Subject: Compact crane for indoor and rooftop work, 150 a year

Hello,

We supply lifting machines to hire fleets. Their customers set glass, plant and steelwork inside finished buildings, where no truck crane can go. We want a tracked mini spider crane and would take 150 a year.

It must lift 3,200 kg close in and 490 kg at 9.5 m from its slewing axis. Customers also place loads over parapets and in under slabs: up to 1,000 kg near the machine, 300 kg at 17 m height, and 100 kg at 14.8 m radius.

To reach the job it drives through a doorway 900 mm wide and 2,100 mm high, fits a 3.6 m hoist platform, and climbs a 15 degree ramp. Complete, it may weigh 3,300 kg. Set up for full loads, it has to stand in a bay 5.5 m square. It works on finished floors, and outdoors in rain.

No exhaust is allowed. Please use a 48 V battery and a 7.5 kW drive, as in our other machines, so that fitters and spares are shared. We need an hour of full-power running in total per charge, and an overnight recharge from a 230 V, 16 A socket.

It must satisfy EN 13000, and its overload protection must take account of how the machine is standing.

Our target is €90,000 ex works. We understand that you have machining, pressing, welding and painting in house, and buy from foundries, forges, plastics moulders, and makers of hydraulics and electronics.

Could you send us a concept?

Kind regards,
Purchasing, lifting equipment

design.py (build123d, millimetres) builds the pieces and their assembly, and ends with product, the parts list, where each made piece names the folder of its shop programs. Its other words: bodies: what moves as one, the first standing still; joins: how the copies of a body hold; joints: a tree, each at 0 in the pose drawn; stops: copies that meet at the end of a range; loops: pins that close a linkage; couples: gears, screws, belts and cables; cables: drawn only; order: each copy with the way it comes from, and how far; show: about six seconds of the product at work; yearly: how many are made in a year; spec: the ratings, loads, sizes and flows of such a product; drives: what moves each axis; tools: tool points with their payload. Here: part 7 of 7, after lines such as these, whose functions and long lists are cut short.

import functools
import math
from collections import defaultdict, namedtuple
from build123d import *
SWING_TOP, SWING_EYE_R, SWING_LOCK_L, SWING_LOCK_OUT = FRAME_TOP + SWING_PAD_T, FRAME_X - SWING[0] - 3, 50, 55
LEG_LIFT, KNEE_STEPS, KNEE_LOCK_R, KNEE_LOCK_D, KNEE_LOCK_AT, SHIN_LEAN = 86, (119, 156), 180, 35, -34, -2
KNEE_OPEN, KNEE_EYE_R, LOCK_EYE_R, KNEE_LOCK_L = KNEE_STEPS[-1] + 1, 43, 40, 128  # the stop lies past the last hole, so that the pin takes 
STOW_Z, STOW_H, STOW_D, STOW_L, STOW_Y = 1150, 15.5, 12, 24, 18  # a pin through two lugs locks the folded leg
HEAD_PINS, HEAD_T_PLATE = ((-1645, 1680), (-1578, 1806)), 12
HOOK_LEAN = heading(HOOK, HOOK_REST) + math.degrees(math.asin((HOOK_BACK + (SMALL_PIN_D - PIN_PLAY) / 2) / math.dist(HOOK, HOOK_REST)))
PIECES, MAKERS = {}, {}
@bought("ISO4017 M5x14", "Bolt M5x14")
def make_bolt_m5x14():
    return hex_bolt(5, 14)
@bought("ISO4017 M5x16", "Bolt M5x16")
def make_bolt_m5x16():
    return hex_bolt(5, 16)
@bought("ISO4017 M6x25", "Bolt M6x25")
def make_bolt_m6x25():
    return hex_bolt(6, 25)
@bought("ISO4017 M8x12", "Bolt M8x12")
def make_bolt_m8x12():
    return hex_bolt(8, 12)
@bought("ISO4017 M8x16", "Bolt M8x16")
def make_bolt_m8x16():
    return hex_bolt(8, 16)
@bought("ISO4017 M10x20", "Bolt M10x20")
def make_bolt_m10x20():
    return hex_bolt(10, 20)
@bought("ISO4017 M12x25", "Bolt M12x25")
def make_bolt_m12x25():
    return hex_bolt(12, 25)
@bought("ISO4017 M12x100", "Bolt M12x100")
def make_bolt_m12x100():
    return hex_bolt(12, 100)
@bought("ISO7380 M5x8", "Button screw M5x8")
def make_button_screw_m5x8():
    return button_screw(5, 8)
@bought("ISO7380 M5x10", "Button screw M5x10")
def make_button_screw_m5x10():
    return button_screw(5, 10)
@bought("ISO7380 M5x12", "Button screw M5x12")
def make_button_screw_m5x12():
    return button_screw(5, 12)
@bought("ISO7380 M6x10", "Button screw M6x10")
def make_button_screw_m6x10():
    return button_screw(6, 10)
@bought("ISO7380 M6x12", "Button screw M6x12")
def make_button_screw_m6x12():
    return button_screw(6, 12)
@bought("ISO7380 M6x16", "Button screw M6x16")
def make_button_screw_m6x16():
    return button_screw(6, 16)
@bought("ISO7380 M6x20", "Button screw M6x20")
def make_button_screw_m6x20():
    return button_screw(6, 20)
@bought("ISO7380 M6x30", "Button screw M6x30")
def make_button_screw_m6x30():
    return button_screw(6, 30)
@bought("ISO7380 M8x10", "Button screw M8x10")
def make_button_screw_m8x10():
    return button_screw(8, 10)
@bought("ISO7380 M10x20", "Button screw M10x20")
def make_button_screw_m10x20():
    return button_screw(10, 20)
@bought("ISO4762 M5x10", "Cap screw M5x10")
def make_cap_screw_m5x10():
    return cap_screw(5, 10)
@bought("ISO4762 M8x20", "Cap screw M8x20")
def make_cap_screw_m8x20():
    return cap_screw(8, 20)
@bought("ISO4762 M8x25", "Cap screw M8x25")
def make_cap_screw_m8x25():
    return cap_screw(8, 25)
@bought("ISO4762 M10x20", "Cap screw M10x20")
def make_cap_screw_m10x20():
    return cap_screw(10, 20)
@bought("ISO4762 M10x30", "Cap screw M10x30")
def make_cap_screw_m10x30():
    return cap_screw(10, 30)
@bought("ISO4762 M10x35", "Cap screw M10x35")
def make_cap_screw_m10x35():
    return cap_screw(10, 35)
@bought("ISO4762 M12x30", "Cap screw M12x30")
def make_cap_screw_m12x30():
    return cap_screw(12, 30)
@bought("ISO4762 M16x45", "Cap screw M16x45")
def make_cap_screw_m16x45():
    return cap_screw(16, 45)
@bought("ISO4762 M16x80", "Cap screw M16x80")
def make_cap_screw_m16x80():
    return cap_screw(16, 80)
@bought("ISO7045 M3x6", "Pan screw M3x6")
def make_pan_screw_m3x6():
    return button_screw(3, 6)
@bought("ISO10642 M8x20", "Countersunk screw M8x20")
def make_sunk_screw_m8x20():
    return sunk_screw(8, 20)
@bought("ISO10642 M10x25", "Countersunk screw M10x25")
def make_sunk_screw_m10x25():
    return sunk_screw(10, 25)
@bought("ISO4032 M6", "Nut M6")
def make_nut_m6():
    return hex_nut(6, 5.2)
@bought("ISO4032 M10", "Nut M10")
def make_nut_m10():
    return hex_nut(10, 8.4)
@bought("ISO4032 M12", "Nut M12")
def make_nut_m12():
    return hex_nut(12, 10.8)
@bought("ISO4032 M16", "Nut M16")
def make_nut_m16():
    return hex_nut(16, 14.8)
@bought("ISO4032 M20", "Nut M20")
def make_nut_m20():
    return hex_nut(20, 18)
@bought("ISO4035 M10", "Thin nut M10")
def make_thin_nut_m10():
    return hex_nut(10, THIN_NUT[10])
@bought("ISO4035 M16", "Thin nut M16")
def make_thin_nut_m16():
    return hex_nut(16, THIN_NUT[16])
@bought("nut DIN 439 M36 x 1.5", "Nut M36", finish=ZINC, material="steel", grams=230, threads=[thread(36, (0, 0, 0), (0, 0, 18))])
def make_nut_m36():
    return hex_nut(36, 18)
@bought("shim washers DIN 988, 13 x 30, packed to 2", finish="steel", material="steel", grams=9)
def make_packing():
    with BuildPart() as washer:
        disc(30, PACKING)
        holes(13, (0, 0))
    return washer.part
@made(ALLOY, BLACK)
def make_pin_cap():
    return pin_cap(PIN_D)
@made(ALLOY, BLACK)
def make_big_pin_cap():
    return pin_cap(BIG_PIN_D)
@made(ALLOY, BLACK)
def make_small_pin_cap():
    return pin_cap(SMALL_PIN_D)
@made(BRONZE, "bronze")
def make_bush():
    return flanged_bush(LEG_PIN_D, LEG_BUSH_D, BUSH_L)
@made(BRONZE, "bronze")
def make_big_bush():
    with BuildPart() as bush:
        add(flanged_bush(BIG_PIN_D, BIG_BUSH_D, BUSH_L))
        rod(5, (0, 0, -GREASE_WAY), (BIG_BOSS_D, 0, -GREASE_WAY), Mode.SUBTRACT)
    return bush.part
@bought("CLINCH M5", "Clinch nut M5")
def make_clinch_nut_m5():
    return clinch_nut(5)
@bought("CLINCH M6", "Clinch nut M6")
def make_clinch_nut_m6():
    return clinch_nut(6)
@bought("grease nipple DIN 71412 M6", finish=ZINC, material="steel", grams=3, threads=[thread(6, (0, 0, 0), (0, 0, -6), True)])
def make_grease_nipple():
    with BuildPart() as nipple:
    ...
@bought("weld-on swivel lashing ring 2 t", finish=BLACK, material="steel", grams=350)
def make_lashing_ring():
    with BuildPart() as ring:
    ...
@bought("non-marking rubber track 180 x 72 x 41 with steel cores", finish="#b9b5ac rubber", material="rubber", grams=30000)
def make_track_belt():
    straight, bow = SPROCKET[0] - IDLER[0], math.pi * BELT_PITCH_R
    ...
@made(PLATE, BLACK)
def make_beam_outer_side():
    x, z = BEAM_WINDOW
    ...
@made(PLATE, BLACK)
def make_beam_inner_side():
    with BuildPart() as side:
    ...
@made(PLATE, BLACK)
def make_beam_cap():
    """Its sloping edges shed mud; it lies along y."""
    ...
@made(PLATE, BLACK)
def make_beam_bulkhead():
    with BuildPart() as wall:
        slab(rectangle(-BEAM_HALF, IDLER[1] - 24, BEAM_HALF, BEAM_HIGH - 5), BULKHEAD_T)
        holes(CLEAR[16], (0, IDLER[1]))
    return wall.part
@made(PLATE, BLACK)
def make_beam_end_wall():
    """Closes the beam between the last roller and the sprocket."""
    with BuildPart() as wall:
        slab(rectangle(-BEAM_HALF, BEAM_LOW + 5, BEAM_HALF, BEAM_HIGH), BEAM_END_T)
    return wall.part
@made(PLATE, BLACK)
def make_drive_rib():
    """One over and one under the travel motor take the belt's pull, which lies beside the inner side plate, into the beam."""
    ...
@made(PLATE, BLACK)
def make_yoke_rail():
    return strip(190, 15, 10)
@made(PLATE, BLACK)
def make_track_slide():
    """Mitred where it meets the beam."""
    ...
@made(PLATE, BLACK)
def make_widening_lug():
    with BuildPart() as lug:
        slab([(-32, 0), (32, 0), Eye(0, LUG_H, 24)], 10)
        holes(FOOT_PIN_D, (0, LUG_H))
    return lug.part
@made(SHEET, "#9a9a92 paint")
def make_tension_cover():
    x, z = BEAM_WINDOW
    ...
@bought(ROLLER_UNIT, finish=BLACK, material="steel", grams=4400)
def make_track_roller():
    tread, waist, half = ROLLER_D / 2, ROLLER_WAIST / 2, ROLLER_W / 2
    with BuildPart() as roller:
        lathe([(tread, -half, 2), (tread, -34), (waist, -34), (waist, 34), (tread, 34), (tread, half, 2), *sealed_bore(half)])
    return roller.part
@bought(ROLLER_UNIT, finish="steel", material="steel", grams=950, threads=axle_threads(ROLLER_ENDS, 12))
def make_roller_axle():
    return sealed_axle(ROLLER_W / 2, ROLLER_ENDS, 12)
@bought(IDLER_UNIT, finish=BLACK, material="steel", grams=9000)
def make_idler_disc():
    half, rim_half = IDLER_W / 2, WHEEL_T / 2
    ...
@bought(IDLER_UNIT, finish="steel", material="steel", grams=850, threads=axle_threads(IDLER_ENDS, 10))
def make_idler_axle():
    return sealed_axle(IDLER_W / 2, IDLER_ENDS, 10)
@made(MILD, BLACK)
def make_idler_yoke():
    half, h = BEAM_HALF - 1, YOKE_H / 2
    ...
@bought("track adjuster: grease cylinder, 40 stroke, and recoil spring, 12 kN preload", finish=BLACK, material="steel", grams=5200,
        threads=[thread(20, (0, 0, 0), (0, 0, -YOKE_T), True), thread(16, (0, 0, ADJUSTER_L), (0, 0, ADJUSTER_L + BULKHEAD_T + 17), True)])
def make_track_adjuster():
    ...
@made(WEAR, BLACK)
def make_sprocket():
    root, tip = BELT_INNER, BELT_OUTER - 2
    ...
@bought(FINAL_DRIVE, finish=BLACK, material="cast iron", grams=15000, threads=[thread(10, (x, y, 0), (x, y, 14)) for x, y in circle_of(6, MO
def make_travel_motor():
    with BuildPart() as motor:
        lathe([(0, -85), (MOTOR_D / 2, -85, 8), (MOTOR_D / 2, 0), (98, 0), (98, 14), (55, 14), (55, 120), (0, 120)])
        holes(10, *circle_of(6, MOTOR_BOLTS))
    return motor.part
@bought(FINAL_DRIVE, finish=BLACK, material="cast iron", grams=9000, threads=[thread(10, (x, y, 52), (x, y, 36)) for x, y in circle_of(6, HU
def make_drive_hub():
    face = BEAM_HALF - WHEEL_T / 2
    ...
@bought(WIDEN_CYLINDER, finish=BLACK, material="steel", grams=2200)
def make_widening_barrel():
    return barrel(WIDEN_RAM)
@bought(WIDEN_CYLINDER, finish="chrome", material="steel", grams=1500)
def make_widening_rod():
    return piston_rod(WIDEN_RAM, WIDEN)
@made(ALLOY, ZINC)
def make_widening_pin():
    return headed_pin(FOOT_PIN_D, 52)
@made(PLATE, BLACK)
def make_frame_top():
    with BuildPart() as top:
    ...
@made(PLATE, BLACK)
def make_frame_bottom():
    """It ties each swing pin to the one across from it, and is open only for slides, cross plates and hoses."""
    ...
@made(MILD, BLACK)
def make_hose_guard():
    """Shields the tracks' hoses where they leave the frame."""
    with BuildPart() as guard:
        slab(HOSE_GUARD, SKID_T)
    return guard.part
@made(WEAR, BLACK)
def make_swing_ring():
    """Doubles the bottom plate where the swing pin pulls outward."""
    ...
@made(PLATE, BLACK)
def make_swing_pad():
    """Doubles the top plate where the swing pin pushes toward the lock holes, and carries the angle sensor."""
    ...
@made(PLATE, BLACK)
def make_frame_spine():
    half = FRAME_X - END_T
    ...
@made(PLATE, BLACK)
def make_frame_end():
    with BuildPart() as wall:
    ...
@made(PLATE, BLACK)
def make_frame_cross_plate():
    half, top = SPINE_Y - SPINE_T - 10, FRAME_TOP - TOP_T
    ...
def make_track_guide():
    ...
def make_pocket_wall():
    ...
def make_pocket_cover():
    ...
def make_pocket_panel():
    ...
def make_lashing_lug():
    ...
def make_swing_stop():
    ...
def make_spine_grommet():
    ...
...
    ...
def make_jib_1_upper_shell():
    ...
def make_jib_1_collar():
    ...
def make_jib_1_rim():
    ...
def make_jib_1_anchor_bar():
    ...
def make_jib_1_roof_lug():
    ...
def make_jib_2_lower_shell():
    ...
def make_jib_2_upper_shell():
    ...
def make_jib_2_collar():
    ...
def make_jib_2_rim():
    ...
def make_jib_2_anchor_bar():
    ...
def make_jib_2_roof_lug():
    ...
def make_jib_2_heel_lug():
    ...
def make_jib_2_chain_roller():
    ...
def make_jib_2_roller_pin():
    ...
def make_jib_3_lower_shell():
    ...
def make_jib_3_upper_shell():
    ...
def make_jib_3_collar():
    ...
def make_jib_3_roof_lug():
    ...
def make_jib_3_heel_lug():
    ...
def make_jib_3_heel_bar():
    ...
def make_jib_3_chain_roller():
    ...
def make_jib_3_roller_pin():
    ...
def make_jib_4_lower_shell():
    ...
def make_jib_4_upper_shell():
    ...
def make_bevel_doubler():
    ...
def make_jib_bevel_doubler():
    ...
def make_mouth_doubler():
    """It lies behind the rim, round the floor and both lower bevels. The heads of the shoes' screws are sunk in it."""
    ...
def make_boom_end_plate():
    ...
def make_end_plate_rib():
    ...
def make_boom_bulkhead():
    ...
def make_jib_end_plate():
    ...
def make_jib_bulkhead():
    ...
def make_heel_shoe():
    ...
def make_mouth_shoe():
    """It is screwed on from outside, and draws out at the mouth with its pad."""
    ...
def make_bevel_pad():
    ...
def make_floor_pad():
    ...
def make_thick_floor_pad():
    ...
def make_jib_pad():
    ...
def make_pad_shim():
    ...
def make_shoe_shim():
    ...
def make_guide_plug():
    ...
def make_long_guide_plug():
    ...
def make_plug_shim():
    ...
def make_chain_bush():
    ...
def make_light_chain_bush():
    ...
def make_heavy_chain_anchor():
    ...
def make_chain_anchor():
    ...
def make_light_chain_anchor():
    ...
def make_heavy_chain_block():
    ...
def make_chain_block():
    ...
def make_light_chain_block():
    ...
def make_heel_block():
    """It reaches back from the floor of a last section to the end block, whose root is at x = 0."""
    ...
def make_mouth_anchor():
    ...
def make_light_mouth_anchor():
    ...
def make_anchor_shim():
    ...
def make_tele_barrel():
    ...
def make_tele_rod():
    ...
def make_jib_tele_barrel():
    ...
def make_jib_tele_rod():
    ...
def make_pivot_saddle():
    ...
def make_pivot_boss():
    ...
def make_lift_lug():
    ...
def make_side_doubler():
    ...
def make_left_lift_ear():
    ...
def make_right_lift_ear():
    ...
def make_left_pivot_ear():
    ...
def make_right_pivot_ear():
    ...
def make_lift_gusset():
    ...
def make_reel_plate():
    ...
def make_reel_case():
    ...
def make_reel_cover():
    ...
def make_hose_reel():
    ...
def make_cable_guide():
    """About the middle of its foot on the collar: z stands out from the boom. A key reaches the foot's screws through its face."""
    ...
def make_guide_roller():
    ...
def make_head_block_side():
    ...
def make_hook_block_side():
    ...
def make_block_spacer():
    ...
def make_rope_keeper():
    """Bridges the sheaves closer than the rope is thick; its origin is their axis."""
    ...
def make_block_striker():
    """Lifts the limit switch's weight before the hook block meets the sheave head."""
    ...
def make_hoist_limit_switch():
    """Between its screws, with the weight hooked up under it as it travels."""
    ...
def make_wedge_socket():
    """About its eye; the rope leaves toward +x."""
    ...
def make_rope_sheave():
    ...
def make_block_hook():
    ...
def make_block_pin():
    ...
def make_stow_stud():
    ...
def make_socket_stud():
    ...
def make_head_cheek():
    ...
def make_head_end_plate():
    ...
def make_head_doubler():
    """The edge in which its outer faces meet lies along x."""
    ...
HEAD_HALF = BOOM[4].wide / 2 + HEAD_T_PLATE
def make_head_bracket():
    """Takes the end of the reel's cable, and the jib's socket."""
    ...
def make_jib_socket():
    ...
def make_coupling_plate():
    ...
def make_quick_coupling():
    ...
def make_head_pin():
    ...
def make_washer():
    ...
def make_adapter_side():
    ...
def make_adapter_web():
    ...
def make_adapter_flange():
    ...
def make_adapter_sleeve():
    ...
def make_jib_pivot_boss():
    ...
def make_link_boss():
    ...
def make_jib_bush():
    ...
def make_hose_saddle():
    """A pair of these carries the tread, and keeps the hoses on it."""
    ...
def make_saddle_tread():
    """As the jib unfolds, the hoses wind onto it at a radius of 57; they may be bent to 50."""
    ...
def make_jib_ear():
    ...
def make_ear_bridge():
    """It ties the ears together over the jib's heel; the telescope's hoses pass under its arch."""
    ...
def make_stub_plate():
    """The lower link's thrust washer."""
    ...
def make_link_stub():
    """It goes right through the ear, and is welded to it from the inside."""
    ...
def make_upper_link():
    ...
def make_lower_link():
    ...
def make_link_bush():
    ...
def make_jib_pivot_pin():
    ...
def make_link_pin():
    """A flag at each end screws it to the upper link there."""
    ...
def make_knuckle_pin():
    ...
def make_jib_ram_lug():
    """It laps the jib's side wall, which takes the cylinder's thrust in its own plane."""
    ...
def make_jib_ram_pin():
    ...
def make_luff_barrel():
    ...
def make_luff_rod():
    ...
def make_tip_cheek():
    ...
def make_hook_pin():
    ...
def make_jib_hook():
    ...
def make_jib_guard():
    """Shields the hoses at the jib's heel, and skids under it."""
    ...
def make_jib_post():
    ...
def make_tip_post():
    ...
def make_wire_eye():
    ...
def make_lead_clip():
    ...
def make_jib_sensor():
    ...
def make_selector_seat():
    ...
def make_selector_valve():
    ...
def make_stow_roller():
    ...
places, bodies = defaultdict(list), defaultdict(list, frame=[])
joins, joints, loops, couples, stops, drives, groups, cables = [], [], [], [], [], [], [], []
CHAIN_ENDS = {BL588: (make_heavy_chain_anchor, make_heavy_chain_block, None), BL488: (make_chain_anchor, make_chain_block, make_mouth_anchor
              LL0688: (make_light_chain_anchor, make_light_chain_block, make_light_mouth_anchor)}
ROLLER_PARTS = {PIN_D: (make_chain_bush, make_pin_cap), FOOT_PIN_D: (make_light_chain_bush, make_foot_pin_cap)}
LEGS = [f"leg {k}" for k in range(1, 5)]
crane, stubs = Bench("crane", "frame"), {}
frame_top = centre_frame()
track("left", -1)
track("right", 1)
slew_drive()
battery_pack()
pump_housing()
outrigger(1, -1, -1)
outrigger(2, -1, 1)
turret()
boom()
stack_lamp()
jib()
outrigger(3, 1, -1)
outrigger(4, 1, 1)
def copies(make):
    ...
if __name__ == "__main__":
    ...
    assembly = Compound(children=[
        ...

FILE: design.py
        *copies(make_track_guide),  # Track guide
        *copies(make_pocket_wall),  # Pocket wall
        *copies(make_pocket_cover),  # Pocket cover
        *copies(make_pocket_panel),  # Pocket panel
        *copies(make_lashing_lug),  # Lashing lug
        *copies(make_swing_stop),  # Swing stop
        *copies(make_spine_grommet),  # Spine grommet
        *copies(make_deck_grommet),  # Deck grommet
        *copies(make_lead_grommet),  # Lead grommet
        *copies(make_chassis_valve_bank),  # Chassis valve bank
        *copies(make_bracket_side),  # Bracket side
        *copies(make_bracket_doubler),  # Bracket doubler
        *copies(make_bracket_hub_plate),  # Bracket hub plate
        *copies(make_bracket_tail),  # Bracket tail
        *copies(make_bracket_hub),  # Bracket hub
        *copies(make_swing_bush),  # Swing bush
        *copies(make_bracket_top_strap),  # Bracket top strap
        *copies(make_bracket_bottom_strap),  # Bracket bottom strap
        *copies(make_root_boss),  # Root boss
        *copies(make_thigh_side),  # Thigh side
        *copies(make_thigh_inner_flange),  # Thigh inner flange
        *copies(make_thigh_outer_flange),  # Thigh outer flange
        *copies(make_knee_doubler),  # Knee doubler
        *copies(make_root_cheek),  # Root cheek
        *copies(make_knee_stop),  # Knee stop
        *copies(make_shin_side),  # Shin side
        *copies(make_shin_doubler),  # Shin doubler
        *copies(make_shin_flange),  # Shin flange
        *copies(make_shin_cap),  # Shin cap
        *copies(make_shin_tube),  # Shin tube
        *copies(make_shin_mouth_bar),  # Shin mouth bar
        *copies(make_shin_strap),  # Shin strap
        *copies(make_shin_lock_ring),  # Shin lock ring
        *copies(make_switch_seat),  # Switch seat
        *copies(make_stow_lug),  # Stow lug
        *copies(make_knee_boss),  # Knee boss
        *copies(make_inner_leg),  # Inner leg
        *copies(make_leg_target),  # Leg target
        *copies(make_foot_disc),  # Foot disc
        *copies(make_foot_lug),  # Foot lug

        *copies(make_leg_barrel),  # Leg barrel
        *copies(make_leg_rod),  # Leg rod
        *copies(make_rod_guard),  # Rod guard
        *copies(make_leg_pin),  # Leg pin
        *copies(make_leg_pin_cap),  # Leg pin cap
        *copies(make_leg_pin_shim),  # Leg pin shim
        *copies(make_bracket_pin),  # Bracket pin
        *copies(make_swing_pin),  # Swing pin
        *copies(make_swing_pin_cap),  # Swing pin cap
        *copies(make_swing_pin_shim),  # Swing pin shim
        *copies(make_foot_pin),  # Foot pin
        *copies(make_foot_pin_cap),  # Foot pin cap
        *copies(make_swing_lock),  # Swing lock
        *copies(make_stow_lock),  # Stow lock
        *copies(make_knee_lock),  # Knee lock
        *copies(make_plunger_body),  # Plunger body
        *copies(make_plunger_pin),  # Plunger pin
        *copies(make_foot_washer),  # Foot washer
        *copies(make_leg_buffer),  # Leg buffer
        *copies(make_leg_switch),  # Leg switch
        *copies(make_swing_sensor),  # Swing sensor
        *copies(make_swing_sensor_lever),  # Swing sensor lever
        *copies(make_pack_side),  # Pack side
        *copies(make_pack_side_backing),  # Pack side backing
        *copies(make_pack_floor),  # Pack floor
        *copies(make_pack_nose),  # Pack nose
        *copies(make_pack_bumper),  # Pack bumper
        *copies(make_bumper_backing),  # Bumper backing
        *copies(make_pack_chin),  # Pack chin
        *copies(make_hood_mount),  # Hood mount
        *copies(make_hood_bulkhead),  # Hood bulkhead
        *copies(make_pack_lid),  # Pack lid
        *copies(make_inlet_door),  # Inlet door
        *copies(make_door_magnet),  # Door magnet
        *copies(make_corner_guard),  # Corner guard
        *copies(make_hinge_pin_half),  # Hinge pin half
        *copies(make_hinge_socket_half),  # Hinge socket half
        *copies(make_earth_tag),  # Earth tag
        *copies(make_charging_inlet),  # Charging inlet
        *copies(make_battery),  # Battery
        *copies(make_electrics_tray),  # Electrics tray
        *copies(make_controller),  # Controller
        *copies(make_contactor),  # Contactor
        *copies(make_main_fuse),  # Main fuse
        *copies(make_converter),  # Converter
        *copies(make_radio_receiver),  # Radio receiver
        *copies(make_relay_board),  # Relay board
        *copies(make_standoff),  # Standoff
        *copies(make_board_cover),  # Board cover
        *copies(make_charger),  # Charger
        *copies(make_inverter),  # Inverter
        *copies(make_rear_side),  # Rear side
        *copies(make_rear_skid),  # Rear skid
        *copies(make_rear_floor),  # Rear floor
        *copies(make_rear_tail),  # Rear tail
        *copies(make_rear_chin),  # Rear chin
        *copies(make_rear_lid),  # Rear lid
        *copies(make_stop_button),  # Stop button
        *copies(make_isolator),  # Isolator
        *copies(make_panel_nut),  # Panel nut
        *copies(make_pump_motor),  # Pump motor
        *copies(make_pump),  # Pump
        *copies(make_tank_wall),  # Tank wall
        *copies(make_tank_bottom),  # Tank bottom
        *copies(make_tank_top),  # Tank top
        *copies(make_return_filter),  # Return filter
        *copies(make_breather),  # Breather
        *copies(make_suction_pipe),  # Suction pipe
        *copies(make_slew_housing),  # Slew housing
        *copies(make_slew_ring),  # Slew ring
        *copies(make_slew_worm),  # Slew worm
        *copies(make_slew_motor),  # Slew motor
        *copies(make_slew_motor_shaft),  # Slew motor shaft
        *copies(make_union_body),  # Union body
        *copies(make_union_rotor),  # Union rotor
        *copies(make_union_fork),  # Union fork
        *copies(make_turret_disc),  # Turret disc
        *copies(make_column_side),  # Column side
        *copies(make_column_front),  # Column front
        *copies(make_column_back),  # Column back
        *copies(make_column_grommet),  # Column grommet
        *copies(make_lamp_grommet),  # Lamp grommet
        *copies(make_column_boss),  # Column boss
        *copies(make_turret_cheek),  # Turret cheek
        *copies(make_cheek_web),  # Cheek web
        *copies(make_cheek_brow),  # Cheek brow
        *copies(make_valve_tray),  # Valve tray
        *copies(make_tray_rim),  # Tray rim
        *copies(make_tray_lid),  # Tray lid
        *copies(make_jib_latch),  # Jib latch
        *copies(make_crane_valve_bank),  # Crane valve bank
        *copies(make_cover_post),  # Cover post
        *copies(make_left_turret_cover),  # Left turret cover
        *copies(make_right_turret_cover),  # Right turret cover
        *copies(make_cover_hatch),  # Cover hatch
        *copies(make_hatch_knob),  # Hatch knob
        *copies(make_hatch_hinge),  # Hatch hinge
        *copies(make_lamp_bracket),  # Lamp bracket
        *copies(make_lamp_base),  # Lamp base
        *copies(make_green_lens),  # Green lens
        *copies(make_amber_lens),  # Amber lens
        *copies(make_red_lens),  # Red lens
        *copies(make_winch_frame),  # Winch frame
        *copies(make_winch_drum),  # Winch drum
        *copies(make_winch_rope),  # Winch rope
        *copies(make_lift_barrel),  # Lift barrel
        *copies(make_lift_rod),  # Lift rod
        *copies(make_lift_pin),  # Lift pin
        *copies(make_pin_flag),  # Pin flag
        *copies(make_pivot_pin),  # Pivot pin
        *copies(make_boom_1_lower_shell),  # Boom 1 lower shell
        *copies(make_boom_1_upper_shell),  # Boom 1 upper shell
        *copies(make_boom_1_collar),  # Boom 1 collar
        *copies(make_boom_1_rim),  # Boom 1 rim
        *copies(make_boom_1_anchor_bar),  # Boom 1 anchor bar
        *copies(make_boom_2_lower_shell),  # Boom 2 lower shell
        *copies(make_boom_2_upper_shell),  # Boom 2 upper shell
        *copies(make_boom_2_collar),  # Boom 2 collar
        *copies(make_boom_2_rim),  # Boom 2 rim
        *copies(make_boom_2_hump_doubler),  # Boom 2 hump doubler
        *copies(make_boom_2_anchor_bar),  # Boom 2 anchor bar
        *copies(make_boom_2_roller_pin),  # Boom 2 roller pin
        *copies(make_boom_2_chain_roller),  # Boom 2 chain roller
        *copies(make_boom_2_heel_lug),  # Boom 2 heel lug
        *copies(make_boom_2_heel_roller),  # Boom 2 heel roller
        *copies(make_boom_2_heel_pin),  # Boom 2 heel pin
        *copies(make_boom_3_lower_shell),  # Boom 3 lower shell
        *copies(make_boom_3_upper_shell),  # Boom 3 upper shell
        *copies(make_boom_3_collar),  # Boom 3 collar
        *copies(make_boom_3_rim),  # Boom 3 rim
        *copies(make_boom_3_hump_doubler),  # Boom 3 hump doubler
        *copies(make_boom_3_anchor_bar),  # Boom 3 anchor bar
        *copies(make_boom_3_roller_pin),  # Boom 3 roller pin
        *copies(make_boom_3_chain_roller),  # Boom 3 chain roller
        *copies(make_boom_3_heel_lug),  # Boom 3 heel lug
        *copies(make_boom_3_heel_bar),  # Boom 3 heel bar
        *copies(make_boom_3_heel_roller),  # Boom 3 heel roller
        *copies(make_boom_3_heel_pin),  # Boom 3 heel pin
        *copies(make_boom_4_lower_shell),  # Boom 4 lower shell
        *copies(make_boom_4_upper_shell),  # Boom 4 upper shell
        *copies(make_boom_4_collar),  # Boom 4 collar
        *copies(make_boom_4_rim),  # Boom 4 rim
        *copies(make_boom_4_roller_pin),  # Boom 4 roller pin
        *copies(make_boom_4_chain_roller),  # Boom 4 chain roller
        *copies(make_boom_4_heel_lug),  # Boom 4 heel lug
        *copies(make_boom_4_heel_bar),  # Boom 4 heel bar
        *copies(make_boom_4_heel_roller),  # Boom 4 heel roller
        *copies(make_boom_4_heel_pin),  # Boom 4 heel pin
        *copies(make_boom_5_lower_shell),  # Boom 5 lower shell
        *copies(make_boom_5_upper_shell),  # Boom 5 upper shell
        *copies(make_jib_1_lower_shell),  # Jib 1 lower shell
        *copies(make_jib_1_upper_shell),  # Jib 1 upper shell
        *copies(make_jib_1_collar),  # Jib 1 collar
        *copies(make_jib_1_rim),  # Jib 1 rim
        *copies(make_jib_1_anchor_bar),  # Jib 1 anchor bar
        *copies(make_jib_1_roof_lug),  # Jib 1 roof lug
        *copies(make_jib_2_lower_shell),  # Jib 2 lower shell
        *copies(make_jib_2_upper_shell),  # Jib 2 upper shell
        *copies(make_jib_2_collar),  # Jib 2 collar
        *copies(make_jib_2_rim),  # Jib 2 rim
        *copies(make_jib_2_anchor_bar),  # Jib 2 anchor bar
        *copies(make_jib_2_roof_lug),  # Jib 2 roof lug
        *copies(make_jib_2_heel_lug),  # Jib 2 heel lug
        *copies(make_jib_2_chain_roller),  # Jib 2 chain roller
        *copies(make_jib_2_roller_pin),  # Jib 2 roller pin
        *copies(make_jib_3_lower_shell),  # Jib 3 lower shell
        *copies(make_jib_3_upper_shell),  # Jib 3 upper shell
        *copies(make_jib_3_collar),  # Jib 3 collar
        *copies(make_jib_3_roof_lug),  # Jib 3 roof lug
        *copies(make_jib_3_heel_lug),  # Jib 3 heel lug
        *copies(make_jib_3_heel_bar),  # Jib 3 heel bar
        *copies(make_jib_3_chain_roller),  # Jib 3 chain roller
        *copies(make_jib_3_roller_pin),  # Jib 3 roller pin
        *copies(make_jib_4_lower_shell),  # Jib 4 lower shell
        *copies(make_jib_4_upper_shell),  # Jib 4 upper shell
        *copies(make_bevel_doubler),  # Bevel doubler
        *copies(make_jib_bevel_doubler),  # Jib bevel doubler
        *copies(make_mouth_doubler),  # Mouth doubler
        *copies(make_boom_end_plate),  # Boom end plate
        *copies(make_end_plate_rib),  # End plate rib
        *copies(make_boom_bulkhead),  # Boom bulkhead
        *copies(make_jib_end_plate),  # Jib end plate
        *copies(make_jib_bulkhead),  # Jib bulkhead
        *copies(make_heel_shoe),  # Heel shoe
        *copies(make_mouth_shoe),  # Mouth shoe
        *copies(make_bevel_pad),  # Bevel pad
        *copies(make_floor_pad),  # Floor pad
        *copies(make_thick_floor_pad),  # Thick floor pad
        *copies(make_jib_pad),  # Jib pad
        *copies(make_pad_shim),  # Pad shim
        *copies(make_shoe_shim),  # Shoe shim
        *copies(make_guide_plug),  # Guide plug
        *copies(make_long_guide_plug),  # Long guide plug
        *copies(make_plug_shim),  # Plug shim
        *copies(make_chain_bush),  # Chain bush
        *copies(make_light_chain_bush),  # Light chain bush
        *copies(make_heavy_chain_anchor),  # Heavy chain anchor
        *copies(make_chain_anchor),  # Chain anchor
        *copies(make_light_chain_anchor),  # Light chain anchor
        *copies(make_heavy_chain_block),  # Heavy chain block
        *copies(make_chain_block),  # Chain block
        *copies(make_light_chain_block),  # Light chain block
        *copies(make_heel_block),  # Heel block
        *copies(make_mouth_anchor),  # Mouth anchor
        *copies(make_light_mouth_anchor),  # Light mouth anchor
        *copies(make_anchor_shim),  # Anchor shim
        *copies(make_tele_barrel),  # Tele barrel
        *copies(make_tele_rod),  # Tele rod
        *copies(make_jib_tele_barrel),  # Jib tele barrel
        *copies(make_jib_tele_rod),  # Jib tele rod
        *copies(make_pivot_saddle),  # Pivot saddle
        *copies(make_pivot_boss),  # Pivot boss
        *copies(make_lift_lug),  # Lift lug
        *copies(make_side_doubler),  # Side doubler
        *copies(make_left_lift_ear),  # Left lift ear
        *copies(make_right_lift_ear),  # Right lift ear
        *copies(make_left_pivot_ear),  # Left pivot ear
        *copies(make_right_pivot_ear),  # Right pivot ear
        *copies(make_lift_gusset),  # Lift gusset
        *copies(make_reel_plate),  # Reel plate
        *copies(make_reel_case),  # Reel case
        *copies(make_reel_cover),  # Reel cover
        *copies(make_hose_reel),  # Hose reel
        *copies(make_cable_guide),  # Cable guide
        *copies(make_guide_roller),  # Guide roller
        *copies(make_head_block_side),  # Head block side
        *copies(make_hook_block_side),  # Hook block side
        *copies(make_block_spacer),  # Block spacer
        *copies(make_rope_keeper),  # Rope keeper
        *copies(make_block_striker),  # Block striker
        *copies(make_hoist_limit_switch),  # Hoist limit switch
        *copies(make_wedge_socket),  # Wedge socket
        *copies(make_rope_sheave),  # Rope sheave
        *copies(make_block_hook),  # Block hook
        *copies(make_block_pin),  # Block pin
        *copies(make_stow_stud),  # Stow stud
        *copies(make_socket_stud),  # Socket stud
        *copies(make_head_cheek),  # Head cheek
        *copies(make_head_end_plate),  # Head end plate
        *copies(make_head_doubler),  # Head doubler
        *copies(make_head_bracket),  # Head bracket
        *copies(make_jib_socket),  # Jib socket
        *copies(make_coupling_plate),  # Coupling plate
        *copies(make_quick_coupling),  # Quick coupling
        *copies(make_head_pin),  # Head pin
        *copies(make_washer),  # Washer
        *copies(make_adapter_side),  # Adapter side
        *copies(make_adapter_web),  # Adapter web
        *copies(make_adapter_flange),  # Adapter flange
        *copies(make_adapter_sleeve),  # Adapter sleeve
        *copies(make_jib_pivot_boss),  # Jib pivot boss
        *copies(make_link_boss),  # Link boss
        *copies(make_jib_bush),  # Jib bush
        *copies(make_hose_saddle),  # Hose saddle
        *copies(make_saddle_tread),  # Saddle tread
        *copies(make_jib_ear),  # Jib ear
        *copies(make_ear_bridge),  # Ear bridge
        *copies(make_stub_plate),  # Stub plate
        *copies(make_link_stub),  # Link stub
        *copies(make_upper_link),  # Upper link
        *copies(make_lower_link),  # Lower link
        *copies(make_link_bush),  # Link bush
        *copies(make_jib_pivot_pin),  # Jib pivot pin
        *copies(make_link_pin),  # Link pin
        *copies(make_knuckle_pin),  # Knuckle pin
        *copies(make_jib_ram_lug),  # Jib ram lug
        *copies(make_jib_ram_pin),  # Jib ram pin
        *copies(make_luff_barrel),  # Luff barrel
        *copies(make_luff_rod),  # Luff rod
        *copies(make_tip_cheek),  # Tip cheek
        *copies(make_hook_pin),  # Hook pin
        *copies(make_jib_hook),  # Jib hook
        *copies(make_jib_guard),  # Jib guard
        *copies(make_jib_post),  # Jib post
        *copies(make_tip_post),  # Tip post
        *copies(make_wire_eye),  # Wire eye
        *copies(make_lead_clip),  # Lead clip
        *copies(make_jib_sensor),  # Jib sensor
        *copies(make_selector_seat),  # Selector seat
        *copies(make_selector_valve),  # Selector valve
        *copies(make_stow_roller),  # Stow roller
    ])

each_leg = lambda **moves: {f"{leg} {joint.replace('_', ' ')}": value for leg in LEGS for joint, value in moves.items()}
plumb = lambda turned: round(turned - 90 - HOOK_LEAN)  # the hook's swing once boom and jib have turned so far

product = {
    "name": "Tracked mini spider crane, 3.2 t",
    "yearly": 150,

    "pieces": PIECES,
    "bodies": dict(bodies),
    "joins": joins,  # every screw and guide plug goes in with thread locker, which isn't listed
    "joints": joints,
    "stops": stops,
    "loops": loops,
    "couples": couples,
    "drives": drives,  # cylinders drive at 200 bar, and peak at the relief valve's 230
    # The load chart gives 3200 kg only on the drawn-in boom, 2000 kg at most once it is out, 1450 kg on the full one and 490 kg at 9.5 m; on the jib, 1000 kg with boom and
    # jib drawn in, 300 kg at 17 m height, jacked up 0.25 m, and 100 kg at 14.8 m. The controller keeps to it by the lift cylinders' pressure and the reel's sensors, and to the jib's 18 kN m by
    # the luff cylinder's pressure and the jib sensor's length and angle. From each leg's swing sensor, knee, extension and ground switches it works out the tipping lines,
    # and cuts the chart down for each slewing angle to what they bear; on a narrow footprint, or while an inner leg's plunger is not home, it allows no lift.
    "tools": [{"on": "Head cheek-1", "at": [HEAD_PINS[0][0], 0, HEAD_PINS[0][1]], "payload_kg": 3200}],
    # 48 V, 250 A: battery, fuse, contactor, inverter, pump motor (180 A), and back through the isolator; 50 mm2 leads.
    # 230 V, 16 A: inlet to charger, which gives the battery 60 A; the earth goes to the charger's case and to a stud in the housing.
    # 24 V, 15 A: branch fuse, converter, relay board, and from there to controller, radio receiver, contactor coil (0.5 A) and dump valve (1.2 A).
    #   Each of the controller's two safety outputs works its own force-guided relay, and reads it back. Both relays, the stop button and the radio's stop
    #   relay lie in series: any one drops the contactor and dumps the pump.
    # 24 V with CAN: controller to inverter and to the chassis banks (travel, widening, legs, slew; each leg's swing and plunger sensors and knee, extension and ground switches),
    #   and through the slip ring (slew encoder) to the crane's bank (lift, telescope, jib, winch; pressure transducers, the winch's three-turn switch, stack lamp, reel,
    #   jib sensor, luff transducer, selector valve, and the hoist limit switch, which stops hoisting and telescoping out).
    # Oil: pump, chassis banks, rotary union, crane's bank, filter, tank; 20 l/min when light, 16 l/min at 230 bar. Brakes are spring-applied and open by their motor's pressure.
    # Hoses end at their units without their fittings, and most clips along them and the trim in the oval hose ways are left off
    "cables": cables,
    # Each weldment is welded, reamed and painted whole before anything is fitted to it; these steps only show each piece's way in
    "order": [*groups, *crane.steps],
    "show": [
        {"move": {"left travel": 360, "right travel": 360}, "seconds": 0.8, "steady": True},
        {"move": each_leg(swing_lock=SWING_LOCK_OUT, knee_lock=KNEE_LOCK_L, stow_lock=STOW_L), "seconds": 0.4},
        {"move": each_leg(swing=45), "seconds": 0.8},
        {"move": each_leg(swing_lock=0, knee=KNEE_STEPS[-1]), "seconds": 0.8},
        {"move": each_leg(knee_lock=0, stow_lock=0, lift=80), "seconds": 1},
        {"move": {"boom lift": 60, "jib hook": plumb(60), "left track width": 150, "right track width": 150}, "seconds": 1},
        {"move": {"jib luff": 150, "jib hook": plumb(60 + 150), "slew": 60, "telescope": 600}, "seconds": 1.5},
        {"move": {"jib telescope": 600, "slew": -30, "winch": 360}, "seconds": 1.5},
    ],
    "spec": {"grams": 2500000, "size": [3170, 1060, 1990], "volts": 48, "watts": 7500,
             "loads": [{"on": "Head cheek-1", "newtons": 31400, "way": [0, 0, -1], "at": [HEAD_PINS[0][0], -HEAD_HALF, HEAD_PINS[0][1]]}]},
}
